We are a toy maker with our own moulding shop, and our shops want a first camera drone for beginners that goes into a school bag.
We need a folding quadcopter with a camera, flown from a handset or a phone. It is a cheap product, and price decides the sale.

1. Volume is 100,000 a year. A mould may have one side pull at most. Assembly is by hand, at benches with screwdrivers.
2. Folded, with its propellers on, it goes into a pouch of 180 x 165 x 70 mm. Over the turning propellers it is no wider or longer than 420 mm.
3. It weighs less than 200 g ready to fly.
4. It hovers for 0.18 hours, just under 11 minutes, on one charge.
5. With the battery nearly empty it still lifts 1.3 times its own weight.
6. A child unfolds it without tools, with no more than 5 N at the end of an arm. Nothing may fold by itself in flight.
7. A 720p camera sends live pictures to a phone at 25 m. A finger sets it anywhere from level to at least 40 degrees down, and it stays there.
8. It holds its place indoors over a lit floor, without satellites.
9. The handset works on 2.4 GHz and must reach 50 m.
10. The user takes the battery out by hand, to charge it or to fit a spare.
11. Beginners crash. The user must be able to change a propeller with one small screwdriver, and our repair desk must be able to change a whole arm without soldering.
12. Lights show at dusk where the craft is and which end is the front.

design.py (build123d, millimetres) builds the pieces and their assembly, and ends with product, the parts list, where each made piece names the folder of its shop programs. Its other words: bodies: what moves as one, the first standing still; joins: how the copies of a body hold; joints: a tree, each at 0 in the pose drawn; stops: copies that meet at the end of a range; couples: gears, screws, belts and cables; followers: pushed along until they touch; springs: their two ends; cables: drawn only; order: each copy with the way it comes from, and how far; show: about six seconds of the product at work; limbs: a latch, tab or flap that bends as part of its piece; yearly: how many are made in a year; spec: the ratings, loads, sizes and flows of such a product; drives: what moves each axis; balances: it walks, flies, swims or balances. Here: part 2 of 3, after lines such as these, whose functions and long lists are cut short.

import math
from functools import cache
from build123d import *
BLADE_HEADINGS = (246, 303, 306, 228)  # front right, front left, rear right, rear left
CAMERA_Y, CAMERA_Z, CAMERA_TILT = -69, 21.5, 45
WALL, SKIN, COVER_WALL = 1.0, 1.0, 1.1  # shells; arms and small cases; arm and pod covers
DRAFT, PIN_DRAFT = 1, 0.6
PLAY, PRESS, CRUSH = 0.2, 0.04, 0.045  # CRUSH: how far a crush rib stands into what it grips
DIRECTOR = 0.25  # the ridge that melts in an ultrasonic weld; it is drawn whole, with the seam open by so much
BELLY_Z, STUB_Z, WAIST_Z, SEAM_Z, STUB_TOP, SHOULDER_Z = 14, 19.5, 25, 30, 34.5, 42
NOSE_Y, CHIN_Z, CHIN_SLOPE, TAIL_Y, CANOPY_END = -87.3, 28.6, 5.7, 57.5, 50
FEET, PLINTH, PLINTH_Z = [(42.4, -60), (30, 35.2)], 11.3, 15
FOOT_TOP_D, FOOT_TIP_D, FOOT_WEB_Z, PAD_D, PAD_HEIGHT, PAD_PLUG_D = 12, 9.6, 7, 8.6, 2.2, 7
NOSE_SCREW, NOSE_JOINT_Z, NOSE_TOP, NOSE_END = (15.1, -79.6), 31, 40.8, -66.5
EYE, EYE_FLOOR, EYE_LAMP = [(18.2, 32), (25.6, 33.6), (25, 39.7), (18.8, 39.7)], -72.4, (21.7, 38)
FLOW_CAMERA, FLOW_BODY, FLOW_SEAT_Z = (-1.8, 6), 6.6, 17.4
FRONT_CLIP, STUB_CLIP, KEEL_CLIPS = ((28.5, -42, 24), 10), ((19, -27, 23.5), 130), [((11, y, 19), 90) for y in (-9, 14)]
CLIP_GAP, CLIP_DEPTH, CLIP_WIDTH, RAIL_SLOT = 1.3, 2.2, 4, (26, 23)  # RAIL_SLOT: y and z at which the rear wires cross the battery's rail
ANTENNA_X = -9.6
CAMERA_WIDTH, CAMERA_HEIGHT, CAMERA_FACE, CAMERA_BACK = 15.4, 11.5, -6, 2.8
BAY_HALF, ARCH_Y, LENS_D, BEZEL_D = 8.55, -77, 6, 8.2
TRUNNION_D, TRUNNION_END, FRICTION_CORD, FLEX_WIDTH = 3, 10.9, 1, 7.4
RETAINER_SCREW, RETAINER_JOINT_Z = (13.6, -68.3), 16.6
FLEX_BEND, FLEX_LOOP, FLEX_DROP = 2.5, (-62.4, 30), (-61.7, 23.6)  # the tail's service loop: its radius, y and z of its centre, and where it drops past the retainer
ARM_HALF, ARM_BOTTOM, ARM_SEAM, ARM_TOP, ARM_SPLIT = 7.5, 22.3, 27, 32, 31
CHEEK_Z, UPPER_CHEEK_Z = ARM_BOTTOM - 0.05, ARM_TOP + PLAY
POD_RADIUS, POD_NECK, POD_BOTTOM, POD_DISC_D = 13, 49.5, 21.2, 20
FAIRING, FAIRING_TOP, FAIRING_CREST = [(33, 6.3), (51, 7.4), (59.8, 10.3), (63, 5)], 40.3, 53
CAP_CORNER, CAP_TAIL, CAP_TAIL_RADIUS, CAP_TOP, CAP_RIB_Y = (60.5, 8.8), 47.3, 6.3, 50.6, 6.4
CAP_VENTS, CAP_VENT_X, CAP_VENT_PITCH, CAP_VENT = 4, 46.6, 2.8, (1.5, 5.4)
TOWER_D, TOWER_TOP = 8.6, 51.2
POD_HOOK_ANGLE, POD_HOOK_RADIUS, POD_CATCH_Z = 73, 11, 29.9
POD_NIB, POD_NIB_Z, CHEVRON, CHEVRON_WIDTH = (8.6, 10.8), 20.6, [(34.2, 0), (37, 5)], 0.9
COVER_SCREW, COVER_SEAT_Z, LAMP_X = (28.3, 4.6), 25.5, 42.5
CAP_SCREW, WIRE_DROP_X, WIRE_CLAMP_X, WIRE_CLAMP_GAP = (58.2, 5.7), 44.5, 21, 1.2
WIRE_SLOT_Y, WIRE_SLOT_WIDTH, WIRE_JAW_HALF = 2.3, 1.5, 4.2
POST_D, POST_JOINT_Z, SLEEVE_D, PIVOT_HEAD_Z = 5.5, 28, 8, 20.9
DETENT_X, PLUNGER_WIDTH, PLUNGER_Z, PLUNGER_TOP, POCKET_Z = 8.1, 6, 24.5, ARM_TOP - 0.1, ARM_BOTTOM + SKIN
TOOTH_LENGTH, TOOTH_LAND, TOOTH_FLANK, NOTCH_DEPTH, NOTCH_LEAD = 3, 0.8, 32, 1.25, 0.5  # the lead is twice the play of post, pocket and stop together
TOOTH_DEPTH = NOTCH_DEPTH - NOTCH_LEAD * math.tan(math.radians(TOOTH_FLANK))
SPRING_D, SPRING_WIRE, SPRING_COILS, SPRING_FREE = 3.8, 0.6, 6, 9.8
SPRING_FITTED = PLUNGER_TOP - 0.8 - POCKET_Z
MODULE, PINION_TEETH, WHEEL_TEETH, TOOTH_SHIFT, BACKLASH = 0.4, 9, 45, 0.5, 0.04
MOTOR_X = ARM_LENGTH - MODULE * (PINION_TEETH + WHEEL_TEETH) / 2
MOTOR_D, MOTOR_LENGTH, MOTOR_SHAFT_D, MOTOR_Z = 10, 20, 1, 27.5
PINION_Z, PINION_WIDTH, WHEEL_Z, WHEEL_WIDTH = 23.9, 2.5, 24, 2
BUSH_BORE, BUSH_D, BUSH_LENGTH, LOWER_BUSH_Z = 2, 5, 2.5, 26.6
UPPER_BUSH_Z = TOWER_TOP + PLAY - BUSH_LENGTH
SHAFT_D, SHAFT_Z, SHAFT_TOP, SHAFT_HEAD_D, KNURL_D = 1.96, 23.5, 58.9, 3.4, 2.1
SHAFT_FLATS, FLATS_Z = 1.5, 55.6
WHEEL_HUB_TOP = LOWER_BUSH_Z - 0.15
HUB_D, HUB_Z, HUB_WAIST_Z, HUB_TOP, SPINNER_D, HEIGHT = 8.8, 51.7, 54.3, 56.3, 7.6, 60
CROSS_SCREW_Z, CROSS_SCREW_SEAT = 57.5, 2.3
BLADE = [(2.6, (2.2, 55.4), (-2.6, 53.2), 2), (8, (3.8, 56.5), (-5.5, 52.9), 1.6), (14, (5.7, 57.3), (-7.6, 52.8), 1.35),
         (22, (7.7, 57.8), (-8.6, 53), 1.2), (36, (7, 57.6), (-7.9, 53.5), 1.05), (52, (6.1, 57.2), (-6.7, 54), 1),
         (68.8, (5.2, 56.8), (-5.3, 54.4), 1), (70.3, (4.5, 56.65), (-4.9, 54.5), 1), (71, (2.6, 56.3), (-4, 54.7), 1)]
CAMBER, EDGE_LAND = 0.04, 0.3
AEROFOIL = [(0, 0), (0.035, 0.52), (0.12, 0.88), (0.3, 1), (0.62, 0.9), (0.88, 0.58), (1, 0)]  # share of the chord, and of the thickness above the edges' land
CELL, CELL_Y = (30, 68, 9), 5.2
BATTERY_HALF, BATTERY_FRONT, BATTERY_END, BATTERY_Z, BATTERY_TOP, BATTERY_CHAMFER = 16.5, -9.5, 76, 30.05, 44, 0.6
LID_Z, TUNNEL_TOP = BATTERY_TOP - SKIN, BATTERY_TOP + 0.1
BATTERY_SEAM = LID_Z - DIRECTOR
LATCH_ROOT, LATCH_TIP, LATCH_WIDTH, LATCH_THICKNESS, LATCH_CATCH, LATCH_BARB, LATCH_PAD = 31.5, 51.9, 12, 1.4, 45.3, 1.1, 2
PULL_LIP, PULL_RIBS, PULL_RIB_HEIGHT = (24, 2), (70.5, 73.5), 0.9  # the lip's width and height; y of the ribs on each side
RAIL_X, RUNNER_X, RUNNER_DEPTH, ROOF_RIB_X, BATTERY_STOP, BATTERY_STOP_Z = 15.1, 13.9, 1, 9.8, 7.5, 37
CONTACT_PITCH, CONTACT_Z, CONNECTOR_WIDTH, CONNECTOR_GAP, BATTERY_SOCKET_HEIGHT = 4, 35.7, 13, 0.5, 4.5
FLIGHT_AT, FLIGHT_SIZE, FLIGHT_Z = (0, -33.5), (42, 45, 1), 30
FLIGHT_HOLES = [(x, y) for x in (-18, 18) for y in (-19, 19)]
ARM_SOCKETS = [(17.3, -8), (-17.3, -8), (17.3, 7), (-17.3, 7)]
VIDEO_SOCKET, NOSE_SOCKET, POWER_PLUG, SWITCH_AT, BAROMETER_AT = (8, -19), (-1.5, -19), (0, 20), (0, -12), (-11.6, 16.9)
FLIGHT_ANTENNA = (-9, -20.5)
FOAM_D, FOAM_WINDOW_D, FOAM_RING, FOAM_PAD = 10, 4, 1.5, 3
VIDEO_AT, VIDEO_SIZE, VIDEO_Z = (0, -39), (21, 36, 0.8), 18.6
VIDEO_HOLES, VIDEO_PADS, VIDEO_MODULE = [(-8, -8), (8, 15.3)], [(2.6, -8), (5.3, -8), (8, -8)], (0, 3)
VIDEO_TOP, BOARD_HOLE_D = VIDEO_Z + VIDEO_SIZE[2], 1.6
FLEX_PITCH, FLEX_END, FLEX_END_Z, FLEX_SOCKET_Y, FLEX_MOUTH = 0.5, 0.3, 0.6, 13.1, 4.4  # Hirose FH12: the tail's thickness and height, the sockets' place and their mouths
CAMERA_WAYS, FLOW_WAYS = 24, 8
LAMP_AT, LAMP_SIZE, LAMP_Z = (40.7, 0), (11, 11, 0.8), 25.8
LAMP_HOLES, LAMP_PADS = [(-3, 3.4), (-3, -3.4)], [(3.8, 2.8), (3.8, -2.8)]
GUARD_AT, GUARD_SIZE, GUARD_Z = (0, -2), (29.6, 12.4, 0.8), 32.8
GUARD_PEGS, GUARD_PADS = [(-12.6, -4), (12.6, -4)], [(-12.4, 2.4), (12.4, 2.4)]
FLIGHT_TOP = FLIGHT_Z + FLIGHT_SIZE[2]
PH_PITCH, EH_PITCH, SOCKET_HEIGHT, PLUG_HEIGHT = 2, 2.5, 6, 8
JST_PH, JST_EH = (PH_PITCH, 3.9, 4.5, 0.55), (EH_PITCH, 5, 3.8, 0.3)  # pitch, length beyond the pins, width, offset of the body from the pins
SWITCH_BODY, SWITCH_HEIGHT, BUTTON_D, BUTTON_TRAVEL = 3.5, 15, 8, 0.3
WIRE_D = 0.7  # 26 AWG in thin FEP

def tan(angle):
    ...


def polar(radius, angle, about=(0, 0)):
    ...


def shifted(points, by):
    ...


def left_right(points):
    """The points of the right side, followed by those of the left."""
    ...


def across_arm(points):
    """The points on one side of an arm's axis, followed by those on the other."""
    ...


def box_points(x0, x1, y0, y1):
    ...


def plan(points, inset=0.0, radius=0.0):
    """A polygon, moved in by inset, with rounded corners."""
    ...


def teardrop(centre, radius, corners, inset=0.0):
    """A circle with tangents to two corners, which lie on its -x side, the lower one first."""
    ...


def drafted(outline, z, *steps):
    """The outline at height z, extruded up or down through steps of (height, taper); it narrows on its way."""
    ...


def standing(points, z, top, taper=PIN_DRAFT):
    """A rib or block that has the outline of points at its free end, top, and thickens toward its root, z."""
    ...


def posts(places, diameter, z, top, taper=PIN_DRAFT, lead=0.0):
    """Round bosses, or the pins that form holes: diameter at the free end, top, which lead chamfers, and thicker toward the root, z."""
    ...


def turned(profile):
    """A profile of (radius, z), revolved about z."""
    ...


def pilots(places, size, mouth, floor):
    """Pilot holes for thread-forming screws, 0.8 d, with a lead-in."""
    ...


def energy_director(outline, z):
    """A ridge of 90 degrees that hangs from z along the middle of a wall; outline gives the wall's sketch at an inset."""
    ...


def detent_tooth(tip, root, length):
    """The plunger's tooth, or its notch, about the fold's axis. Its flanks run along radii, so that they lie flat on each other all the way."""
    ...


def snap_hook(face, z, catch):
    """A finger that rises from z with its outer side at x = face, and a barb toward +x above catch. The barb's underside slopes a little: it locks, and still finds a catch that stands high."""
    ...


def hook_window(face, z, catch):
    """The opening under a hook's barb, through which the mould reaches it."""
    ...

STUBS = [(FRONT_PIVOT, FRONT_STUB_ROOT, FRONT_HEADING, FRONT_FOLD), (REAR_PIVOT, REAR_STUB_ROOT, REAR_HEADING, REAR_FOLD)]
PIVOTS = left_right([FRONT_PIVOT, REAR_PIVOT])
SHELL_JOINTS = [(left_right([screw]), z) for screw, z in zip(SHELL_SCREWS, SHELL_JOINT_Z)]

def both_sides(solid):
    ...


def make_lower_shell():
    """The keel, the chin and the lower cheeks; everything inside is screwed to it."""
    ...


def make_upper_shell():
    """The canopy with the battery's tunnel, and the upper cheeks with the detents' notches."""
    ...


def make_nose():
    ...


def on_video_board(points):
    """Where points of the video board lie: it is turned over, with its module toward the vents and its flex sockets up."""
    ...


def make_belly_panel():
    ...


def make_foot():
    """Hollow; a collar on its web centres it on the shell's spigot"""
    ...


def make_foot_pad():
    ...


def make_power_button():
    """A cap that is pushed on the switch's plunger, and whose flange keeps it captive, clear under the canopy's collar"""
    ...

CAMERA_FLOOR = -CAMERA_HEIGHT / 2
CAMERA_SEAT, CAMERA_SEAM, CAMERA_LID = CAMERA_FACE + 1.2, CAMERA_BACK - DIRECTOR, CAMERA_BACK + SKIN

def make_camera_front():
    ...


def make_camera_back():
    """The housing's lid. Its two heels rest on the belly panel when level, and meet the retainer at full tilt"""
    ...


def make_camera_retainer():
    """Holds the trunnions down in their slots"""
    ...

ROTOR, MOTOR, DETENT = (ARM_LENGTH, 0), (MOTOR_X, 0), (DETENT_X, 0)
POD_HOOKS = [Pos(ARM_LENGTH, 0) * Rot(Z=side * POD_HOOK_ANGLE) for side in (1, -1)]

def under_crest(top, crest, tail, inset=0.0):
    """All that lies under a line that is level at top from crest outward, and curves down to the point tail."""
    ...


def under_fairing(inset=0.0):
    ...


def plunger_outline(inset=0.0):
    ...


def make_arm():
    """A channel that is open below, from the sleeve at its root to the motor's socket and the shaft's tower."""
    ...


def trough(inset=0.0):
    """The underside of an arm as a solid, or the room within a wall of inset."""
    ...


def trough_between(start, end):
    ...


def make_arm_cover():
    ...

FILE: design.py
@cache
def pod_cover_skin():
    with BuildPart() as skin:
        add(trough_between(ARM_SPLIT + PLAY / 2, 100))
        add(posts([ROTOR], POD_DISC_D - 2, ARM_BOTTOM, POD_BOTTOM, 42))
        add(posts([MOTOR], 5.6, ARM_BOTTOM, POD_BOTTOM - 0.3, 15))
        add(posts([(LAMP_X, 0)], 5, ARM_BOTTOM, ARM_BOTTOM - 0.5, 15))
        # A nib under each hook, and a chevron behind the lamp
        with Locations(*POD_HOOKS):
            add(standing(box_points(*POD_NIB, -0.55, 0.55), ARM_BOTTOM, POD_NIB_Z, 3))
        line = [(CHEVRON[1][0], -CHEVRON[1][1]), *CHEVRON]
        add(drafted(plan([*line, *shifted(line[::-1], (CHEVRON_WIDTH, 0))]), ARM_BOTTOM, (ARM_BOTTOM - 0.3, 0)))
    return skin.part


@cache
def pod_cover_recesses():
    with BuildPart() as recesses:
        add(posts([MOTOR], 3.4, POD_BOTTOM - 1, POD_BOTTOM + 0.3, 15))
        add(posts([(LAMP_X, 0)], 3.6, POD_BOTTOM, ARM_BOTTOM, 15))
        with Locations(*POD_HOOKS):
            add(hook_window(POD_HOOK_RADIUS, POD_BOTTOM, POD_CATCH_Z))
    return recesses.part


def pod_tongue(top):
    """The tongue that lies on the arm cover's floor"""
    return drafted(plan(box_points(ARM_SPLIT - 2.2, ARM_SPLIT + 2, -1.7, 1.7)), ARM_BOTTOM + COVER_WALL, (top, 0))


@cache
def make_pod_cover():
    floor = ARM_BOTTOM + COVER_WALL
    with BuildPart() as cover:
        add(pod_cover_skin())
        add(trough(COVER_WALL), mode=Mode.SUBTRACT)
        add(posts([ROTOR], POD_DISC_D - 3, floor, POD_BOTTOM + COVER_WALL, 42), mode=Mode.SUBTRACT)
        add(pod_cover_recesses(), mode=Mode.SUBTRACT)
        with Locations(*POD_HOOKS):
            add(snap_hook(POD_HOOK_RADIUS, floor, POD_CATCH_Z))
        with BuildSketch(Plane.XY.offset(POD_BOTTOM)):
            with Locations(ROTOR):
                with PolarLocations(4.6, 6, 30):
                    Circle(0.65)
                with PolarLocations(1.3, 2):
                    Circle(0.65)
                with PolarLocations(7.3, 5, -120, 240, endpoint=True):
                    SlotOverall(4, 1.1, rotation=90)
        extrude(amount=COVER_WALL, mode=Mode.SUBTRACT)
        add(pod_tongue(floor + COVER_WALL))
    return cover.part


@cache
def cap_skin(inset=0.0):
    """The motor cap as a solid, or the room within a wall of inset."""
    with BuildSketch() as outline:
        add(Rot(Z=180) * teardrop((-CAP_TAIL, 0), CAP_TAIL_RADIUS, across_arm([(-CAP_CORNER[0], CAP_CORNER[1])]), inset))
    with BuildPart() as skin:
        add(drafted(outline.sketch, FAIRING_TOP - 4, (CAP_TOP + 1, DRAFT)))
        add(posts([ROTOR], TOWER_D + 0.2 + 2 * inset, CAP_TOP + 1, FAIRING_TOP - 4), mode=Mode.SUBTRACT)
        add(under_crest(CAP_TOP, CAP_TAIL + 2.5, (CAP_TAIL - CAP_TAIL_RADIUS, CAP_TOP - 5), inset), mode=Mode.INTERSECT)
    return skin.part


@cache
def make_motor_cap():
    (x, y), motor_top = CAP_SCREW, MOTOR_Z + MOTOR_LENGTH
    with BuildPart() as corners:  # screw blocks, and ribs that steady the motor and hold it down
        add(standing(box_points(x - 1.7, x + 4, y - 2.4, y + 4), CAP_TOP, FAIRING_TOP - 1))
        for inner, bottom in ((MOTOR_D / 2 + 0.03, motor_top - 2.5), (3, motor_top + PLAY)):
            add(standing(box_points(MOTOR_X - 0.5, MOTOR_X + 0.5, inner, 9), CAP_TOP, bottom))
        mirror(about=Plane.XZ)
        add(cap_skin(SKIN / 2), mode=Mode.INTERSECT)
    with BuildPart() as cap:
        add(cap_skin())
        add(cap_skin(SKIN), mode=Mode.SUBTRACT)
        add(corners.part)
        for side in (1, -1):
            add(drafted(plan(shifted(box_points(-0.8, 0.7, -0.65, 0.65), (CAP_CORNER[0], side * CAP_RIB_Y))), FAIRING_TOP, (CAP_TOP, DRAFT)))
        add(under_fairing(), mode=Mode.SUBTRACT)
        # Vents over the brushes take in the rotor's wash
        with Locations(*[(CAP_VENT_X + n * CAP_VENT_PITCH, 0) for n in range(CAP_VENTS)]):
            add(standing(box_points(*[side * size / 2 for size in CAP_VENT for side in (-1, 1)]), motor_top, CAP_TOP), mode=Mode.SUBTRACT)
        add(pilots(across_arm([CAP_SCREW]), 1.4, FAIRING_TOP, CAP_TOP - 1.5), mode=Mode.SUBTRACT)
    return cap.part


@cache
def make_detent_plunger():
    """A square cup over the spring, with a tooth on top"""
    with BuildPart() as plunger:
        add(drafted(plunger_outline(), PLUNGER_TOP, (PLUNGER_Z + PLAY, PIN_DRAFT), (PLUNGER_Z, 30)))
        add(posts([(0, 0)], SPRING_D + 0.15, PLUNGER_Z, POCKET_Z + SPRING_FITTED), mode=Mode.SUBTRACT)
        add(Pos(-DETENT_X, 0) * detent_tooth(UPPER_CHEEK_Z + TOOTH_DEPTH, PLUNGER_TOP, TOOTH_LENGTH))
    return plunger.part


@cache
def make_detent_spring():
    with BuildPart() as spring:
        with BuildSketch():
            Circle(SPRING_D / 2)
            Circle(SPRING_D / 2 - SPRING_WIRE, mode=Mode.SUBTRACT)
        extrude(amount=SPRING_FITTED)
    return spring.part


# ---------------------------------------------------------------- rotor, about its shaft

def gear_outline(teeth, shift, addendum):
    """Involute teeth of 20 degrees, the first on +x."""
    pitch = MODULE * teeth / 2
    base, tip, root = pitch * math.cos(math.radians(20)), pitch + MODULE * (addendum + shift), pitch - MODULE * (1.35 - shift)
    involute = lambda angle: math.tan(angle) - angle
    thickness = MODULE * (math.pi / 2 + 2 * shift * tan(20)) - BACKLASH
    half = lambda r: math.degrees(thickness / (2 * pitch) + involute(math.radians(20)) - involute(math.acos(min(base / r, 1))))
    start = max(base, root)
    radii = (start, (start + tip) / 2, tip)
    with BuildSketch() as outline:
        with BuildLine():
            for tooth in range(teeth):
                middle, following = 360 * tooth / teeth, 360 * (tooth + 1) / teeth
                ThreePointArc(*[polar(r, middle - half(r)) for r in radii])
                Line(polar(tip, middle - half(tip)), polar(tip, middle + half(tip)))
                ThreePointArc(*[polar(r, middle + half(r)) for r in radii[::-1]])
                floor = [polar(root, middle + half(start)), polar(root, following - half(start))]
                Polyline(*([polar(start, middle + half(start)), *floor, polar(start, following - half(start))] if start > root else floor))
        make_face()
    return outline.sketch


@cache
def make_gear_wheel():
    rim, bore = MODULE * WHEEL_TEETH / 2 - 1.9, (KNURL_D - 0.08) / 2
    with BuildPart() as wheel:
        with BuildSketch(Plane.XY.offset(WHEEL_Z)):
            add(gear_outline(WHEEL_TEETH, -TOOTH_SHIFT, 1))
        extrude(amount=WHEEL_WIDTH)
        add(posts([(0, 0)], 2 * rim, WHEEL_Z + WHEEL_WIDTH, WHEEL_Z + SKIN, 0), mode=Mode.SUBTRACT)
        add(posts([(0, 0)], 4.4, WHEEL_Z, WHEEL_HUB_TOP, 0))
        add(posts([(0, 0)], 4.4, WHEEL_Z, SHAFT_Z, 0))
        with BuildSketch(Plane.XY.offset(WHEEL_Z)):
            with PolarLocations(4.85, 6):
                Circle(1.6)
        extrude(amount=SKIN, mode=Mode.SUBTRACT)
        add(turned([(0, SHAFT_Z), (bore + 0.2, SHAFT_Z), (bore, SHAFT_Z + 0.3), (bore, WHEEL_HUB_TOP), (0, WHEEL_HUB_TOP)]), mode=Mode.SUBTRACT)
    return wheel.part


@cache
def make_pinion():
    with BuildPart() as pinion:
        with BuildSketch(Plane.XY.offset(PINION_Z)):
            add(gear_outline(PINION_TEETH, TOOTH_SHIFT, 0.8))
            Circle((MOTOR_SHAFT_D - PRESS) / 2, mode=Mode.SUBTRACT)
        extrude(amount=PINION_WIDTH)
    return pinion.part


SHAFT_PROFILE = [(0, SHAFT_Z - 0.6), (SHAFT_HEAD_D / 2 - 0.2, SHAFT_Z - 0.6), (SHAFT_HEAD_D / 2, SHAFT_Z - 0.4), (SHAFT_HEAD_D / 2, SHAFT_Z), (KNURL_D / 2, SHAFT_Z),
                 (KNURL_D / 2, WHEEL_HUB_TOP - 0.4), (SHAFT_D / 2, WHEEL_HUB_TOP - 0.2), (SHAFT_D / 2, SHAFT_TOP - 0.3), (SHAFT_D / 2 - 0.2, SHAFT_TOP), (0, SHAFT_TOP)]
CROSS_HOLE_D = 1.25


def beside_flats(across, z, ramp=0.0):
    """What lies outside two flats above z; ramp leads into them from below."""
    with BuildPart() as sides:
        with BuildSketch(Plane.YZ):
            Polygon((across / 2, z), (across / 2 + 0.4, z - ramp), (across / 2 + 0.4, SHAFT_TOP), (across / 2, SHAFT_TOP), align=None)
        extrude(amount=1, both=True)
        mirror(about=Plane.XZ)
    return sides.part


@cache
def make_rotor_shaft():
    """Headed under the wheel and knurled inside it. Two flats drive the propeller and line it up with the hole for its screw"""
    with BuildPart() as shaft:
        add(turned(SHAFT_PROFILE))
        add(beside_flats(SHAFT_FLATS, FLATS_Z), mode=Mode.SUBTRACT)
        with Locations(Location((0, 0, CROSS_SCREW_Z), (90, 0, 0))):
            Cylinder(CROSS_HOLE_D / 2, 2 * SHAFT_D, mode=Mode.SUBTRACT)
    return shaft.part


def camber_line(leading, trailing, share):
    """The middle of a blade at this share of its chord: across and height."""
    (y0, z0), (y1, z1) = leading, trailing
    return y0 + (y1 - y0) * share, z0 + (z1 - z0) * share + 4 * CAMBER * (y0 - y1) * share * (1 - share)


def blade_section(radius, leading, trailing, thickness):
    """A cambered aerofoil, thickest at a third of its chord, with a round nose and a thin trailing edge."""
    rows = [(camber_line(leading, trailing, share), EDGE_LAND + part * (thickness - EDGE_LAND)) for share, part in AEROFOIL]
    top, bottom = ([(y, z + side * depth / 2) for (y, z), depth in rows] for side in (1, -1))
    with BuildSketch(Plane.YZ.offset(radius)) as section:
        with BuildLine():
            Spline(*top)
            Line(top[-1], bottom[-1])
            Spline(*bottom[::-1])
            Line(bottom[0], top[0])
        make_face()
    return section.sketch


def cross_screw_hole():
    """The seat, clearance and pilot hole of the propeller's screw, along y."""
    profile = [(0, 30), (1.6, 30), (1.3, CROSS_SCREW_SEAT), (0.65, CROSS_SCREW_SEAT), (0.65, -BUSH_BORE / 2 - 0.1), (0.48, -BUSH_BORE / 2 - 0.3), (0.48, -SPINNER_D / 2), (0, -SPINNER_D / 2)]
    return Pos(Z=CROSS_SCREW_Z) * Rot(X=90) * turned(profile)


@cache
def make_propeller_b():
    """Turns anticlockwise, seen from above. It bottoms on the shaft's end, with the holes for its screw in line."""
    hub, spinner, bore = HUB_D / 2, SPINNER_D / 2, BUSH_BORE / 2
    with BuildPart() as propeller:
        with BuildSketch(Plane.XZ) as section:
            Polygon((bore + 0.2, HUB_Z), (2.1, HUB_Z), (2.15, HUB_WAIST_Z), (3.2, HUB_WAIST_Z), (3.25, HUB_Z + 0.3), (hub, HUB_Z + 0.3), (hub - 0.05, HUB_TOP - 0.6),
                    (spinner, HUB_TOP), (spinner - 0.15, HEIGHT), (0, HEIGHT), (0, SHAFT_TOP), (bore, SHAFT_TOP), (bore, HUB_Z + 0.3), align=None)
            fillet(section.vertices().group_by(Axis.Y)[-1].sort_by(Axis.X)[-1], 1.6)
        revolve(axis=Axis.Z)
        add(beside_flats(SHAFT_FLATS + 0.06, FLATS_Z + 0.6, 0.6))
        blade = loft([blade_section(*row) for row in BLADE], ruled=True, mode=Mode.PRIVATE) - posts([(0, 0)], HUB_D - 1.6, HUB_Z, HUB_WAIST_Z + 0.5, 0)
        with PolarLocations(0, 2):
            add(blade)
        add(cross_screw_hole(), mode=Mode.SUBTRACT)
    return propeller.part


@cache
def make_propeller_a():
    """Turns clockwise, seen from above."""
    with BuildPart() as propeller:
        add(make_propeller_b())
        mirror(about=Plane.YZ, mode=Mode.REPLACE)
    return propeller.part


# ---------------------------------------------------------------- battery

def battery_outline(inset=0.0):
    return plan(box_points(-BATTERY_HALF, BATTERY_HALF, BATTERY_FRONT, BATTERY_END), inset, 1.5 - inset if inset < 1.2 else 0)


def tray_skin():
    return drafted(battery_outline(), BATTERY_SEAM, (BATTERY_Z + BATTERY_CHAMFER, DRAFT), (BATTERY_Z, 45))


def lid_skin():
    return drafted(battery_outline(), LID_Z, (BATTERY_TOP - BATTERY_CHAMFER, DRAFT), (BATTERY_TOP, 45))


@cache
def make_battery_tray():
    pegs = shifted(GUARD_PEGS, GUARD_AT)
    nose, inner, outer = BATTERY_FRONT + 1, RUNNER_X - 0.5, RUNNER_X + 0.5
    with BuildPart() as tray:
        add(tray_skin())
        # Two runners, bent inward at the front, guide it between the rails, and ribs give the fingers a hold on its tail
        add(both_sides(standing([(inner - 0.8, nose), (outer - 0.8, nose), (outer, nose + 4), (outer, TAIL_Y), (inner, TAIL_Y), (inner, nose + 4)], BATTERY_Z, BATTERY_Z - RUNNER_DEPTH, 0)))
        for y in PULL_RIBS:
            add(both_sides(standing(box_points(BATTERY_HALF - 0.6, BATTERY_HALF + PULL_RIB_HEIGHT, y - 0.5, y + 0.5), BATTERY_SEAM, STUB_TOP + 0.5)))
        add(drafted(battery_outline(SKIN), BATTERY_SEAM, (BATTERY_Z + SKIN, DRAFT)), mode=Mode.SUBTRACT)
        add(posts(pegs, 2.6, BATTERY_Z + SKIN, GUARD_Z))
        add(posts(pegs, 1.4, GUARD_Z, GUARD_Z + 1.4, 0))
        add(standing(box_points(-CONNECTOR_WIDTH / 2 - 0.1, CONNECTOR_WIDTH / 2 + 0.1, BATTERY_FRONT - 1, BATTERY_FRONT + 2), BATTERY_SEAM, GUARD_Z + 0.7), mode=Mode.SUBTRACT)
    return tray.part


@cache
def make_battery_lid():
    board_top, front, underside = GUARD_Z + GUARD_SIZE[2], BATTERY_FRONT + SKIN + PLAY, BATTERY_TOP - LATCH_THICKNESS
    with BuildPart() as lid:
        # A tongue all round finds the tray, and keeps the weld's ridge on the middle of its rim
        add(drafted(battery_outline(SKIN + 0.1), LID_Z, (LID_Z - 1.4, 0)))
        add(drafted(battery_outline(2 * SKIN + 0.05), LID_Z, (LID_Z - 1.4, 0)), mode=Mode.SUBTRACT)
        add(lid_skin())
        add(energy_director(battery_outline, LID_Z))
        # Posts that hold the board down, and a tab that shuts the slot above the socket
        add(posts(shifted(GUARD_PEGS, (0, GUARD_AT[1] + 2.2)), 2.2, LID_Z, board_top + DIRECTOR + 0.1))
        add(standing(box_points(-CONNECTOR_WIDTH / 2 - 1, CONNECTOR_WIDTH / 2 + 1, front, front + SKIN), LID_Z, board_top + BATTERY_SOCKET_HEIGHT + DIRECTOR + 0.1))
        # The lip by which the thumb draws it out
        add(standing(box_points(-PULL_LIP[0] / 2, PULL_LIP[0] / 2, BATTERY_END - 2, BATTERY_END - 0.8), BATTERY_TOP, BATTERY_TOP + PULL_LIP[1]))
        # The latch: a tongue on a thickened root, with a barb, and a pad that lies flush with the lid before the tongue can reach the cell. About 4 N free it
        with BuildSketch(Plane.XY.offset(LID_Z)):
            Polygon(*left_right([(LATCH_WIDTH, LATCH_ROOT - 4), (LATCH_WIDTH, LATCH_ROOT), (LATCH_WIDTH / 2, LATCH_ROOT), (LATCH_WIDTH / 2, LATCH_TIP)]), align=None)
        extrude(amount=underside - LID_Z)
        with BuildSketch(Plane.XY.offset(LID_Z)):
            Polygon(*box_points(-LATCH_WIDTH / 2 - 1, LATCH_WIDTH / 2 + 1, LATCH_ROOT, LATCH_TIP + 1), align=None)
            Polygon(*box_points(-LATCH_WIDTH / 2, LATCH_WIDTH / 2, LATCH_ROOT, LATCH_TIP), align=None, mode=Mode.SUBTRACT)
        extrude(amount=SKIN, mode=Mode.SUBTRACT)
        with BuildSketch(Plane.YZ):
            Polygon((LATCH_CATCH - 3, BATTERY_TOP), (LATCH_CATCH, BATTERY_TOP), (LATCH_CATCH, BATTERY_TOP + LATCH_BARB), (LATCH_CATCH - 0.6, BATTERY_TOP + LATCH_BARB), align=None)
            with Locations((LATCH_TIP - 1.6, BATTERY_TOP)):
                Trapezoid(3.2, LATCH_PAD, 75, align=(Align.CENTER, Align.MIN))
        extrude(amount=LATCH_WIDTH / 2, both=True)
    return lid.part


# ---------------------------------------------------------------- boards

def bare_board(size, holes):
    with BuildPart() as board:
        with BuildSketch():
            RectangleRounded(size[0], size[1], 1)
            with Locations(*holes):
                Circle(BOARD_HOLE_D / 2, mode=Mode.SUBTRACT)
        extrude(amount=size[2])
    return board.part


def make_flight_board():
    return bare_board(FLIGHT_SIZE, FLIGHT_HOLES)


def make_video_board():
    return bare_board(VIDEO_SIZE, VIDEO_HOLES)


def make_lamp_board():
    return bare_board(LAMP_SIZE, LAMP_HOLES)


def make_protection_board():
    return bare_board(GUARD_SIZE, GUARD_PEGS)


def make_barometer_ring():
    """Double-sided foam tape round the barometer, which stands 0.95 high in its window."""
    with BuildPart() as ring:
        with BuildSketch():
            Circle(FOAM_D / 2)
            Circle(FOAM_WINDOW_D / 2, mode=Mode.SUBTRACT)
        extrude(amount=FOAM_RING)
    return ring.part


def make_barometer_foam():
    """Dry open-cell foam that sticks on the ring, clear of the barometer's port."""
    with BuildPart() as foam:
        Cylinder(FOAM_D / 2, FOAM_PAD, align=(Align.CENTER, Align.CENTER, Align.MIN))
    return foam.part


# ---------------------------------------------------------------- bought parts

ON_FLOOR = (Align.CENTER, Align.CENTER, Align.MIN)


def make_screw(size, length):
    """A thread-forming pan-head screw with a cross recess."""
    r, head = size / 2, 0.83 * size
    with BuildPart() as screw:
        add(turned([(0, -length), (0.2 * r, -length), (r, 0.8 * size - length), (r, 0), (1.9 * r, 0), (1.9 * r, 0.58 * head), (1.3 * r, head), (0, head)]))
        with BuildSketch(Plane.XY.offset(head)):
            Rectangle(size, 0.22 * size)
            Rectangle(0.22 * size, size)
        extrude(amount=-0.6 * head, mode=Mode.SUBTRACT)
    return screw.part


def make_motor():
    """The can, with its front face on z = 0."""
    with BuildPart() as motor:
        add(turned([(0.52, 0), (MOTOR_D / 2 - 0.3, 0), (MOTOR_D / 2, 0.3), (MOTOR_D / 2, MOTOR_LENGTH), (0, MOTOR_LENGTH), (0, MOTOR_LENGTH - 2), (0.52, MOTOR_LENGTH - 2)]))
        with Locations(*[(x, y, MOTOR_LENGTH) for x, y in across_arm([(-1, 1.2)])]):
            Box(1.2, 1, 1, align=ON_FLOOR)
    return motor.part


def make_motor_shaft():
    with BuildPart() as shaft:
        add(posts([(0, 0)], MOTOR_SHAFT_D, PINION_Z - MOTOR_Z, MOTOR_LENGTH - 2.05, 0))
    return shaft.part


def make_bush():
    with BuildPart() as bush:
        with BuildSketch():
            Circle(BUSH_D / 2)
            Circle(BUSH_BORE / 2, mode=Mode.SUBTRACT)
        extrude(amount=BUSH_LENGTH)
        chamfer(bush.edges().filter_by(GeomType.CIRCLE), 0.15)
    return bush.part


def make_friction_ring():
    with BuildPart() as ring:
        Torus((TRUNNION_D + FRICTION_CORD) / 2, FRICTION_CORD / 2)
    return ring.part


def make_nose_lamp():
    with BuildPart() as lamp:
        Cylinder(1.5, 5.16, align=ON_FLOOR)
        fillet(lamp.edges().sort_by(Axis.Z)[-1], 1.4)
        Cylinder(1.9, 1, align=ON_FLOOR)
        with Locations((-1.25, 0, -2), (1.25, 0, -2)):
            Box(0.5, 0.5, 4)
    return lamp.part


def make_camera_module():
    """Sensor and lens, about the camera's tilt axis."""
    with BuildPart() as module:
        with BuildSketch(Plane.XZ.offset(-CAMERA_SEAT)):
            Rectangle(8.5, 8.5)
        extrude(amount=-5)
        face = -CAMERA_FACE
        add(Plane.XZ * turned([(0, 2), (LENS_D / 2, 2), (LENS_D / 2, face + 0.2), (2.2, face + 0.2), (1.2, face - 0.4), (0, face - 0.1)]))
    return module.part


def make_camera_flex():
    """The module's flex tail, folded under it."""
    back, low = CAMERA_SEAT + 5, CAMERA_FLOOR + 0.3
    with BuildPart() as flex:
        with BuildSketch(Plane.YZ):
            Polygon((back, 4), (back, low + 1), (back - 4.6, low + 1), (back - 4.6, low), (CAMERA_LID, low), (CAMERA_LID, low + 0.2),
                    (back - 4.4, low + 0.2), (back - 4.4, low + 0.8), (back + 0.2, low + 0.8), (back + 0.2, 4), align=None)
        extrude(amount=FLEX_WIDTH / 2, both=True)
    return flex.part


def make_flex_socket(ways):
    """A Hirose FH12 with its mouth toward -y. Its lid is shut, and presses the tail on the sprung contacts"""
    with BuildPart() as socket:
        with Locations((0, -FLEX_MOUTH, 0)):
            Box(FLEX_PITCH * (ways - 1) + 3.6, 5.6, 2, align=(Align.CENTER, Align.MIN, Align.MIN))
            with Locations((0, 0, FLEX_END_Z)):
                Box(FLEX_PITCH * (ways + 1) + 0.07, 4, FLEX_END - PRESS, align=(Align.CENTER, Align.MIN, Align.MIN), mode=Mode.SUBTRACT)
    return socket.part


def make_flex_end(ways, neck):
    """The stiffened end of a camera's tail, as it lies in its socket: 12.5 x 0.3 for 24 ways."""
    half = FLEX_PITCH * (ways + 1) / 2
    with BuildPart() as end:
        with BuildSketch(Plane.XY.offset(FLEX_END_Z)):
            Polygon(*left_right([(neck / 2, -FLEX_MOUTH - 1.5), (half, -FLEX_MOUTH - 0.5), (half, 4 - FLEX_MOUTH)]), align=None)
        extrude(amount=FLEX_END)
    return end.part


def make_flow_camera():
    """Looks down from its carrier, whose underside is z = 0."""
    depth = FLOW_SEAT_Z - BELLY_Z + 0.4
    with BuildPart() as camera:
        Box(FLOW_BODY + 2.4, FLOW_BODY + 2.4, 0.8, align=ON_FLOOR)
        with Locations((0, 0, -depth)):
            Box(FLOW_BODY, FLOW_BODY, depth, align=ON_FLOOR)
            Cone(1.5, 0.7, 0.7, align=ON_FLOOR, mode=Mode.SUBTRACT)
    return camera.part


def make_cell():
    with BuildPart() as cell:
        Box(*CELL, align=(Align.CENTER, Align.MIN, Align.MIN))
        fillet(cell.edges().filter_by(Axis.Y), 2)
    return cell.part


def contact_blades(play=0.0):
    with BuildPart() as blades:
        with Locations((0, BATTERY_FRONT + 1.5, CONTACT_Z)), GridLocations(CONTACT_PITCH, 1, 3, 1):
            Box(0.8 + play, 6 + 10 * play, 2.6 + play)
    return blades.part


def make_power_plug():
    """Three blades: plus, thermistor and minus."""
    with BuildPart() as plug:
        with Locations((0, BATTERY_FRONT - CONNECTOR_GAP, FLIGHT_TOP)):
            Box(CONNECTOR_WIDTH, 6.5, 7, align=(Align.CENTER, Align.MAX, Align.MIN))
        add(contact_blades())
    return plug.part


def make_battery_socket():
    with BuildPart() as socket:
        with Locations((0, BATTERY_FRONT, GUARD_Z + GUARD_SIZE[2])):
            Box(CONNECTOR_WIDTH, 6, BATTERY_SOCKET_HEIGHT, align=(Align.CENTER, Align.MIN, Align.MIN))
        add(contact_blades(0.1), mode=Mode.SUBTRACT)
    return socket.part


def make_socket(series, ways):
    """A JST header about its row of pins, which lies along x, with the slot for the plug's key."""
    pitch, ends, width, aside = series
    length = pitch * (ways - 1) + ends
    with BuildPart() as socket:
        with Locations((0, -aside, 0)):
            Box(length, width, SOCKET_HEIGHT, align=ON_FLOOR)
            with Locations((0, 0, 1.5)):
                Box(length - 1, width - 1, SOCKET_HEIGHT, align=ON_FLOOR, mode=Mode.SUBTRACT)
            with Locations((0, width / 2 - 0.25, 2.5)):
                Box(1.6, 1, SOCKET_HEIGHT, align=ON_FLOOR, mode=Mode.SUBTRACT)
    return socket.part


def make_plug(series, ways):
    """A JST housing with its key, as it sits in the header."""
    pitch, ends, width, aside = series
    length = pitch * (ways - 1) + ends
    with BuildPart() as plug:
        with Locations((0, -aside, 1.5)):
            Box(length - 1, width - 1 + PRESS, PLUG_HEIGHT - 1.5, align=ON_FLOOR)
        with Locations((0, -aside, PLUG_HEIGHT - 1)):
            Box(length, width, 1, align=ON_FLOOR)
        with Locations((0, width / 2 - 0.35 - aside, 3)):
            Box(1.4, 0.6, PLUG_HEIGHT - 3, align=ON_FLOOR)
    return plug.part


def make_switch():
    with BuildPart() as switch:
        Box(6, 6, SWITCH_BODY, align=ON_FLOOR)
        with Locations((0, 0, 1)):
            Cylinder(1.8, SWITCH_BODY, align=ON_FLOOR, mode=Mode.SUBTRACT)
    return switch.part


def make_switch_plunger():
    with BuildPart() as plunger:
        add(posts([(0, 0)], 3.5, 1 + BUTTON_TRAVEL, SWITCH_HEIGHT, 0))
    return plunger.part


# ---------------------------------------------------------------- places

CORNERS = ["front right", "front left", "rear right", "rear left"]
ARM_HEADINGS = [angle for _, _, heading, _ in STUBS for angle in (heading, 180 - heading)]
ARMS = [Pos(side * pivot[0], pivot[1]) * Rot(Z=heading if side > 0 else 180 - heading) for pivot, _, heading, _ in STUBS for side in (1, -1)]
FOLDS = [side * fold for *_, fold in STUBS for side in (1, -1)]
SPINS = [-1, 1, 1, -1]  # anticlockwise is positive
ROTORS = [arm * Pos(*ROTOR) * Rot(Z=blade - heading) for arm, blade, heading in zip(ARMS, BLADE_HEADINGS, ARM_HEADINGS)]
CAMERA = Pos(0, CAMERA_Y, CAMERA_Z)
ON_FLIGHT_BOARD = Pos(*FLIGHT_AT, FLIGHT_TOP)
ARM_PLUGS = [ON_FLIGHT_BOARD * Pos(x, y) * Rot(Z=math.copysign(90, x)) for x, y in ARM_SOCKETS]
VIDEO_BOARD = Pos(*VIDEO_AT, VIDEO_TOP) * Rot(Y=180)
VIDEO_PLUG, NOSE_PLUG = ON_FLIGHT_BOARD * Pos(*VIDEO_SOCKET), ON_FLIGHT_BOARD * Pos(*NOSE_SOCKET)
CAMERA_SOCKET, FLOW_SOCKET = (Pos(*VIDEO_AT, VIDEO_TOP) * Rot(Z=turn) * Pos(0, -FLEX_SOCKET_Y) for turn in (0, 180))
NOSE_LAMPS = [Pos(x, EYE_FLOOR + WALL + 1.1, z) * Rot(X=90) for x, z in left_right([EYE_LAMP])]


def from_below(places, z):
    """Screws whose heads bear upward at z."""
    return [Pos(x, y, z) * Rot(X=180) for x, y in places]


if __name__ == "__main__":
    shell_screw, cover_screw, board_screw = make_screw(1.7, 6), make_screw(1.4, 5), make_screw(1.4, 4)
    pivot_screw, propeller_screw = make_screw(2, 12), make_screw(1.2, 6)

    assembly = Compound(children=[
        Location() * make_lower_shell(),  # Lower shell-1
        Location() * make_upper_shell(),  # Upper shell-1
        Location() * make_nose(),  # Nose-1
        Location() * make_belly_panel(),  # Belly panel-1
        *[Pos(*foot) * make_foot() for foot in left_right(FEET)],  # Foot
        *[Pos(*foot) * make_foot_pad() for foot in left_right(FEET)],  # Foot pad
        *[place * make_nose_lamp() for place in NOSE_LAMPS],  # Nose lamp
        CAMERA * make_camera_front(),  # Camera front-1
        CAMERA * make_camera_back(),  # Camera back-1
        CAMERA * make_camera_module(),  # Camera module-1
        CAMERA * make_camera_flex(),  # Camera flex-1
        *[CAMERA * Pos(side * (BAY_HALF + CAMERA_WIDTH / 2) / 2) * Rot(Y=90) * make_friction_ring() for side in (1, -1)],  # Friction ring
        Location() * make_camera_retainer(),  # Camera retainer-1
        Pos(*FLOW_CAMERA, FLOW_SEAT_Z) * make_flow_camera(),  # Flow camera-1
        VIDEO_BOARD * make_video_board(),  # Video board-1
        CAMERA_SOCKET * make_flex_socket(CAMERA_WAYS),  # Camera socket-1
        CAMERA_SOCKET * make_flex_end(CAMERA_WAYS, FLEX_WIDTH),  # Camera flex end-1
        FLOW_SOCKET * make_flex_socket(FLOW_WAYS),  # Flow socket-1
        FLOW_SOCKET * make_flex_end(FLOW_WAYS, 3),  # Flow flex end-1
        Pos(*FLIGHT_AT, FLIGHT_Z) * make_flight_board(),  # Flight board-1
        ON_FLIGHT_BOARD * Pos(*BAROMETER_AT) * make_barometer_ring(),  # Barometer ring-1
        ON_FLIGHT_BOARD * Pos(*BAROMETER_AT, FOAM_RING) * make_barometer_foam(),  # Barometer foam-1
        ON_FLIGHT_BOARD * Pos(*SWITCH_AT) * make_switch(),  # Switch-1
        ON_FLIGHT_BOARD * Pos(*SWITCH_AT) * make_switch_plunger(),  # Switch plunger-1
        Pos(*shifted([SWITCH_AT], FLIGHT_AT)[0]) * make_power_button(),  # Power button-1
        Location() * make_power_plug(),  # Power plug-1
        *[place * make_socket(JST_EH, 4) for place in ARM_PLUGS],  # Arm socket
        *[place * make_plug(JST_EH, 4) for place in ARM_PLUGS],  # Arm plug
        VIDEO_PLUG * make_socket(JST_PH, 3),  # Video socket-1
        VIDEO_PLUG * make_plug(JST_PH, 3),  # Video plug-1
        NOSE_PLUG * make_socket(JST_PH, 2),  # Nose socket-1
        NOSE_PLUG * make_plug(JST_PH, 2),  # Nose plug-1
        Location() * make_battery_tray(),  # Battery tray-1
        Location() * make_battery_lid(),  # Battery lid-1
        Pos(0, CELL_Y, BATTERY_Z + SKIN) * make_cell(),  # Cell-1
        Pos(*GUARD_AT, GUARD_Z) * make_protection_board(),  # Protection board-1
        Location() * make_battery_socket(),  # Battery socket-1
        *[arm * make_arm() for arm in ARMS],  # Arm
        *[arm * make_arm_cover() for arm in ARMS],  # Arm cover
        *[arm * make_pod_cover() for arm in ARMS],  # Pod cover
        *[arm * make_motor_cap() for arm in ARMS],  # Motor cap
        *[arm * Pos(*LAMP_AT, LAMP_Z + LAMP_SIZE[2]) * Rot(X=180) * make_lamp_board() for arm in ARMS],  # Lamp board
        *[arm * Pos(*DETENT) * make_detent_plunger() for arm in ARMS],  # Detent plunger
        *[arm * Pos(*DETENT, POCKET_Z) * make_detent_spring() for arm in ARMS],  # Detent spring
        *[arm * Pos(*ROTOR, z) * make_bush() for arm in ARMS for z in (LOWER_BUSH_Z, UPPER_BUSH_Z)],  # Bush
        *[arm * Pos(*MOTOR, MOTOR_Z) * make_motor() for arm, spin in zip(ARMS, SPINS) if spin < 0],  # Motor
        *[arm * Pos(*MOTOR, MOTOR_Z) * make_motor_shaft() for arm, spin in zip(ARMS, SPINS) if spin < 0],  # Motor shaft
        *[arm * Pos(*MOTOR, MOTOR_Z) * make_motor() for arm, spin in zip(ARMS, SPINS) if spin > 0],  # Reverse motor
        *[arm * Pos(*MOTOR, MOTOR_Z) * make_motor_shaft() for arm, spin in zip(ARMS, SPINS) if spin > 0],  # Reverse motor shaft
        *[arm * Pos(*MOTOR) * make_pinion() for arm in ARMS],  # Pinion
        *[arm * Pos(*ROTOR) * make_gear_wheel() for arm in ARMS],  # Gear wheel
        *[rotor * make_rotor_shaft() for rotor in ROTORS],  # Rotor shaft
        *[rotor * make_propeller_a() for rotor, spin in zip(ROTORS, SPINS) if spin < 0],  # Propeller A
        *[rotor * make_propeller_b() for rotor, spin in zip(ROTORS, SPINS) if spin > 0],  # Propeller B
        *[rotor * Pos(0, -CROSS_SCREW_SEAT, CROSS_SCREW_Z) * Rot(X=90) * propeller_screw for rotor in ROTORS],  # Propeller screw
        *[place * pivot_screw for place in from_below(PIVOTS, PIVOT_HEAD_Z)],  # Pivot screw
        *[place * shell_screw for screws, joint in SHELL_JOINTS for place in from_below(screws, joint - WALL)],  # Shell screw
        *[place * shell_screw for place in from_below(left_right([NOSE_SCREW]), NOSE_JOINT_Z - WALL)],  # Shell screw
        *[place * shell_screw for place in from_below(left_right(FEET), FOOT_WEB_Z)],  # Shell screw
        *[arm * place * cover_screw for arm in ARMS for place in from_below(across_arm([COVER_SCREW]), COVER_SEAT_Z)],  # Cover screw
        *[arm * place * cover_screw for arm in ARMS for place in from_below(across_arm([CAP_SCREW]), FAIRING_TOP - SKIN)],  # Cover screw
        *[place * cover_screw for place in from_below(left_right([RETAINER_SCREW]), RETAINER_JOINT_Z - WALL)],  # Cover screw
        *[arm * place * board_screw for arm in ARMS for place in from_below(shifted(LAMP_HOLES[:1], LAMP_AT), LAMP_Z)],  # Board screw
        *[Pos(*hole, VIDEO_TOP) * board_screw for hole in on_video_board(VIDEO_HOLES)],  # Board screw
        *[ON_FLIGHT_BOARD * Pos(*hole) * board_screw for hole in FLIGHT_HOLES],  # Board screw
    ])


# ---------------------------------------------------------------- wiring

def spot(place, *point):
    return [round(v, 3) for v in (place * Pos(*point)).position]


def waypoint(body, place, side, point, heading, climb=0, across=0.0, up=0.0):
    """A point of a cable and its direction. side mirrors it in the y of place; across and up move it off the middle of its bundle."""
    frame = Pos(point[0], side * point[1], point[2]) * Rot(Z=side * heading) * Rot(Y=-climb)
    at = place * frame * Pos(0, side * across, up)
    return [body, spot(at, 0, 0, 0), [round(v, 3) for v in at.x_axis.direction]]


# Each bundle drops past the flight board's edge and lies in the lower shell's slots, below the seam and away from the screws.
# After its last slot it bows by 13 or more in the stub; a fold winds up to 10.5 round the sleeve
FRONT_WAY = [((20.7, -41.8, 43.6), -8, 0), ((24, -42.3, 40), 0, -90), ((23.4, -42.8, 29), 0, -90), (*FRONT_CLIP, 0), ((36.5, -39.5, 24.6), -10, 3),
             ((40.5, -45.5, 25.3), -100, 0), ((37.5, -56, 25.2), -80, 0), ((48, -60.8, 25.1), -18, 0)]
REAR_WAY = [((20.4, -30.6, 43.6), -55, 0), ((22.9, -34, 40), 0, -90), ((22.7, -33.5, 28.5), 0, -90), (*STUB_CLIP, 0), ((13.6, -20, 22.6), 115, -10),
            *((*clip, 0) for clip in KEEL_CLIPS), ((11, 22, 21.4), 80, 20), ((RAIL_X, *RAIL_SLOT), 0, 0), ((23, 27.6, 23.6), 30, 3), ((28.6, 34.6, 24), 100, 0),
            ((20, 43, 24.5), 92, 0), ((24.4, 47.2, 25), 18, 0), ((31, 51.5, 25.1), 33, 0)]
ARM_WAY = [((0, 4.95, 25.1), 0, 0), ((11, 4.95, 25.1), -2, 0), ((WIRE_CLAMP_X, WIRE_SLOT_Y, ARM_SEAM - WIRE_CLAMP_GAP / 2), -10, 0), ((COVER_SCREW[0], 1.38, 27.3), 0, 12), ((37.7, 0.9, 29.4), -8, 4)]
MOTOR_WAY = [((41.2, 0.4, 30), 0, 10), ((WIRE_DROP_X, 0.4, 34), 0, 90), ((WIRE_DROP_X, 0.6, 44.8), 0, 90), ((47.8, 1.1, 48.1), 4, 0), ((MOTOR_X - 1.6, 1.2, MOTOR_Z + MOTOR_LENGTH + 0.5), 0, 0)]
PLUG_TOP = FLIGHT_TOP + PLUG_HEIGHT


def arm_wires(n):
    """The two motor wires and the two lamp wires of arm n, from its plug round the outside of the fold."""
    side, closed = (1, -1)[n % 2], -math.copysign(1, FOLDS[n])
    body, arm = f"{CORNERS[n]} arm", ARMS[n]
    half = Location() if side > 0 else Rot(Z=180)
    socket = shifted(ARM_SOCKETS, FLIGHT_AT)[n - n % 2]
    colours = (["red", "blue"] if SPINS[n] < 0 else ["white", "black"]) + ["yellow", "green"]
    pad = shifted(LAMP_PADS, LAMP_AT)[0]
    wires = []
    for colour, pin, lane, level in zip(colours, (-0.5, 0.5, -1.5, 1.5), (1, -1, 1, -1), (1, 1, -1, -1)):
        across, up = -lane * side * 0.36, level * 0.36
        through = [waypoint("frame", half, side, (socket[0], socket[1] + side * pin * EH_PITCH, PLUG_TOP), 0, 90)]
        through += [waypoint("frame", half, side, *way, across, up) for way in (FRONT_WAY, REAR_WAY)[n // 2]]
        through += [waypoint(body, arm, closed, *way, across * side * closed, up) for way in ARM_WAY]
        ending = MOTOR_WAY if level > 0 else [((*pad, LAMP_Z + LAMP_SIZE[2]), 20, -90)]
        through += [waypoint(body, arm, -lane, *way) for way in ending]
        wires.append({"d": WIRE_D, "finish": f"{colour} plastic", "through": through})
    return wires


def cable(diameter, colour, *ways, body="frame"):
    return {"d": diameter, "finish": f"{colour} plastic", "through": [waypoint(body, Location(), 1, *way) for way in ways]}


def body_wires():
    wires = []
    (video_x, plug_y), (nose_x, _) = shifted([VIDEO_SOCKET, NOSE_SOCKET], FLIGHT_AT)
    for colour, pin, pad in zip(("red", "black", "yellow"), (-1, 0, 1), on_video_board(VIDEO_PADS)):
        x = video_x + pin * PH_PITCH
        wires.append(cable(WIRE_D, colour, ((x, plug_y, PLUG_TOP), -90, 90), ((x, plug_y - 2.7, PLUG_TOP + 2.7), -90, 0), ((x, plug_y - 5.4, PLUG_TOP), -90, -90),
                           ((x, plug_y - 5.4, FLIGHT_Z), -90, -90), (((x + pad[0]) / 2, plug_y, 25.4), 140, -8), ((*pad, VIDEO_TOP), 90, -90)))
    lead_y = EYE_FLOOR + WALL + 5.1
    for colour, pin in (("red", -1), ("black", 1)):
        start, over = ((nose_x + pin, plug_y, PLUG_TOP), -90, 90), ((nose_x + pin, plug_y - 3, PLUG_TOP + 3), -90, 0)
        wires.append(cable(0.5, colour, start, over, ((-16 + pin, -61, 40), -160, -15), ((-EYE_LAMP[0] + 1.25 * pin, lead_y, EYE_LAMP[1]), -90, 0)))
        wires.append(cable(0.5, colour, start, over, ((5, -61 + pin / 2, 41), -10, -5), ((16, -60.5 + pin / 2, 38.6), -8, -8), ((EYE_LAMP[0] + 1.25 * pin, lead_y, EYE_LAMP[1]), -90, 0)))
    x, y = shifted([FLIGHT_ANTENNA], FLIGHT_AT)[0]
    wires.append(cable(0.8, "grey", ((x, y, FLIGHT_TOP), -90, 90), ((x, y - 3, FLIGHT_TOP + 3), -90, 0), ((x, y - 29, FLIGHT_TOP + 3), -90, 0)))
    wires.append(cable(0.9, "white", ((4.5, -30, 15.9), 120, 0), ((-1, -23.4, 16.2), 150, 3), ((-6.6, -21, 16.6), 165, 0), ((ANTENNA_X, -19.7, 14.7), 100, -65),
                       ((-9, -16.6, 13.1), 77, 0), ((-6, -2.5, 13.1), 78, 0)))
    flex_end = (0, -FLEX_MOUTH - 1.5, FLEX_END_Z + FLEX_END / 2)
    # The front camera's tail stands in a loop between the housing and the retainer's bar, which rolls as the camera tilts
    loop = [((0, *polar(FLEX_BEND, 90 + climb, FLEX_LOOP)), 90, climb) for climb in (90, 0, -90)]
    front_flex = cable(0.2, "orange", *loop, ((0, *FLEX_DROP), 90, -90), (spot(CAMERA_SOCKET, *flex_end), 90, 0))
    front_flex["through"][:0] = [waypoint("camera", CAMERA, 1, (0, CAMERA_LID + bend, CAMERA_FLOOR + 0.4 + bend), 90, climb) for bend, climb in ((0, 0), (FLEX_BEND, 90))]
    wires.append(front_flex)
    wires.append(cable(0.2, "orange", ((FLOW_CAMERA[0], FLOW_CAMERA[1] - FLOW_BODY / 2 - 1.2, FLOW_SEAT_Z + 0.4), -90, 0), ((-1, -9, 22.5), -90, 0), (spot(FLOW_SOCKET, *flex_end), -90, 0)))
    for colour, (x, y) in zip(("red", "black"), shifted(GUARD_PADS, GUARD_AT)):
        wires.append(cable(1.2, colour, ((x, CELL_Y, 37.4), -90, 0), ((x, y, GUARD_Z + GUARD_SIZE[2]), -90, -90), body="battery"))
    return wires


# ---------------------------------------------------------------- product

BLACK = "#1d1d20 plastic"
UP, DOWN = [0, 0, 1], [0, 0, -1]
PROPELLERS = ["Propeller A-1", "Propeller B-1", "Propeller B-2", "Propeller A-2"]
MOTORS = [("Motor-1", "Motor shaft-1"), ("Reverse motor-1", "Reverse motor shaft-1"), ("Reverse motor-2", "Reverse motor shaft-2"), ("Motor-2", "Motor shaft-2")]
GEAR_RATIO = WHEEL_TEETH / PINION_TEETH
# A motor has 0.26 ohm, 0.72 mN m/A and 0.2 A idle: it gives its rated torque at 2.2 A, and its peak at the 3 A to which the controller limits it.
# The supply adds 0.10 ohm a motor (wires, plug, MOSFET, shunt) and 0.04 ohm in common (cell, protection, blades).
# A rotor hovers on 4.9 mN m at 5,100 rpm; its motor then takes 1.71 A at 2.4 V and gives off 1.15 W.
# With those drops the four lift 1.8 times the weight on a full cell, 1.5 times at 3.7 V, which is the speed given here, and 1.38 times at 3.5 V.
MOTOR_RATED, MOTOR_PEAK, MOTOR_RPM, GEAR_EFFICIENCY = 0.00144, 0.002, 31500, 0.9
# The hands are seen on the shaft's end: the clockwise motor, with red and blue leads, drives propeller A
MOTOR_NAME, REVERSE_MOTOR_NAME = (f"coreless DC motor 1020 {hand} with knurled shaft end, 3.7 V 2.2 A, 48000 rpm free" for hand in ("CW", "CCW"))
SWITCH_NAME = "tactile switch 6 x 6 x 15, 12 V 50 mA"
CAMERA_NAME = "camera module 720p with flex tail, 2.8 V"
LATCH_PRESS = 5.5


def made(name, material="ABS", finish=BLACK, **more):
    return {name: {"folder": name.lower().replace(" ", "_"), "material": material, "finish": finish, **more}}


def bought(name, kind, material, finish, grams):
    return {name: {"bought": kind, "material": material, "finish": finish, "grams": grams}}


def copies(name, first, last):
    return [f"{name}-{n}" for n in range(first, last + 1)]


def put(names, way=None, travel=None):
    return {"put": names if isinstance(names, list) else [names], **({"from": list(way), "travel": travel} if way else {})}


def blades_to(n, heading):
    """The turn of rotor n that lays its blades along heading."""
    return {f"{CORNERS[n]} rotor": SPINS[n] * (heading - BLADE_HEADINGS[n]) % 180}


def before_folding(n):
    """The blades are laid along the arm. A rear arm folds first, past a front propeller that is turned out of its way."""
    along = blades_to(n, ARM_HEADINGS[n])
    if n >= 2:
        return {**along, **blades_to(n - 2, ARM_HEADINGS[n])}
    return {**blades_to(n + 2, ARM_HEADINGS[n + 2]), f"{CORNERS[n + 2]} fold": abs(FOLDS[n + 2]), **along}


def arm_steps(n):
    k = n + 1
    screw_way = (ROTORS[n] * Rot(Z=-90)).x_axis.direction
    return [
        {"group": f"motor {k}", "steps": [put(list(MOTORS[n])), put(f"Pinion-{k}", DOWN, 6)]},
        {"group": f"shaft {k}", "steps": [put(f"Rotor shaft-{k}"), put(f"Gear wheel-{k}", UP, 40)]},
        {"group": f"arm {k}", "steps": [
            put(f"Arm-{k}"), put(f"Bush-{2 * k - 1}", DOWN, 8), put(f"Bush-{2 * k}", UP, 6), put(f"@motor {k}", UP, 30), put(f"Motor cap-{k}", UP, 16),
            put(copies("Cover screw", 2 * k + 7, 2 * k + 8), DOWN, 25), put(f"@shaft {k}", DOWN, 40), put(PROPELLERS[n], UP, 12), put(f"Propeller screw-{k}", screw_way, 10),
            put(f"Lamp board-{k}", DOWN, 8), put(f"Board screw-{k}", DOWN, 10), put(f"Pod cover-{k}", DOWN, 14), put(f"Arm cover-{k}", DOWN, 10),
            put(copies("Cover screw", 2 * k - 1, 2 * k), DOWN, 12), put(f"Detent spring-{k}", UP, 12), put(f"Detent plunger-{k}", UP, 10)]}]


bodies = {"frame": ["Lower shell-1"],
          "camera": ["Camera front-1", "Camera back-1", "Camera module-1", "Camera flex-1", *copies("Friction ring", 1, 2)],
          "battery": ["Battery tray-1", "Battery lid-1", "Cell-1", "Protection board-1", "Battery socket-1"],
          "button": ["Power button-1", "Switch plunger-1"]}
joins = [["Belly panel-1", "Lower shell-1", "snap"], ["Flow camera-1", "Lower shell-1", "glue"], ["Camera back-1", "Camera front-1", "weld"],
         ["Camera module-1", "Camera front-1", "glue"], ["Battery lid-1", "Battery tray-1", "weld"], ["Cell-1", "Battery tray-1", "glue"],
         ["Battery socket-1", "Protection board-1", "solder"], ["Barometer ring-1", "Flight board-1", "glue"], ["Barometer foam-1", "Barometer ring-1", "glue"],
         ["Power button-1", "Switch plunger-1", "press"], *([f"{use} socket-1", "Video board-1", "solder"] for use in ("Camera", "Flow")),
         *([f"{use} flex end-1", f"{use} socket-1", "press"] for use in ("Camera", "Flow")),
         ["Video plug-1", "Video socket-1", "press"], ["Nose plug-1", "Nose socket-1", "press"],
         *([part, "Flight board-1", "solder"] for part in ("Switch-1", "Power plug-1", "Video socket-1", "Nose socket-1", *copies("Arm socket", 1, 4))),
         *([lamp, "Nose-1", "glue"] for lamp in copies("Nose lamp", 1, 2))]
joints = [{"name": "camera tilt", "type": "hinge", "on": "frame", "moves": "camera", "at": spot(CAMERA, 0, 0, 0), "axis": [1, 0, 0], "range": [0, CAMERA_TILT],
           "holds_by": ["Friction ring-1", "Lower shell-1"]},
          # The latch's barb stands 1.0 deep behind a rib of the upper shell, with 0.3 of end play
          {"name": "battery slide", "type": "slide", "on": "frame", "moves": "battery", "at": [0, BATTERY_FRONT, CONTACT_Z], "axis": [0, 1, 0], "range": [0, 70],
           "comes_out": True, "after": {"battery latch": LATCH_PRESS}, "holds_by": ["Battery lid-1", "Upper shell-1"]},
          # The switch's own spring returns the button, and its travel ends inside the switch
          {"name": "button press", "type": "slide", "on": "frame", "moves": "button", "at": spot(ON_FLIGHT_BOARD, *SWITCH_AT, SWITCH_BODY), "axis": DOWN,
           "range": [0, BUTTON_TRAVEL], "holds_by": ["Switch plunger-1", "Switch-1"]}]
stops = [{"joint": "camera tilt", "at": 0, "between": ["Camera back-1", "Belly panel-1"]}, {"joint": "camera tilt", "at": CAMERA_TILT, "between": ["Camera back-1", "Camera retainer-1"]},
         {"joint": "battery slide", "at": 0, "between": ["Battery tray-1", "Upper shell-1"]},
         {"joint": "button press", "at": BUTTON_TRAVEL, "between": ["Switch plunger-1", "Switch-1"]}]
couples, followers, springs, drives = [], [], [], []
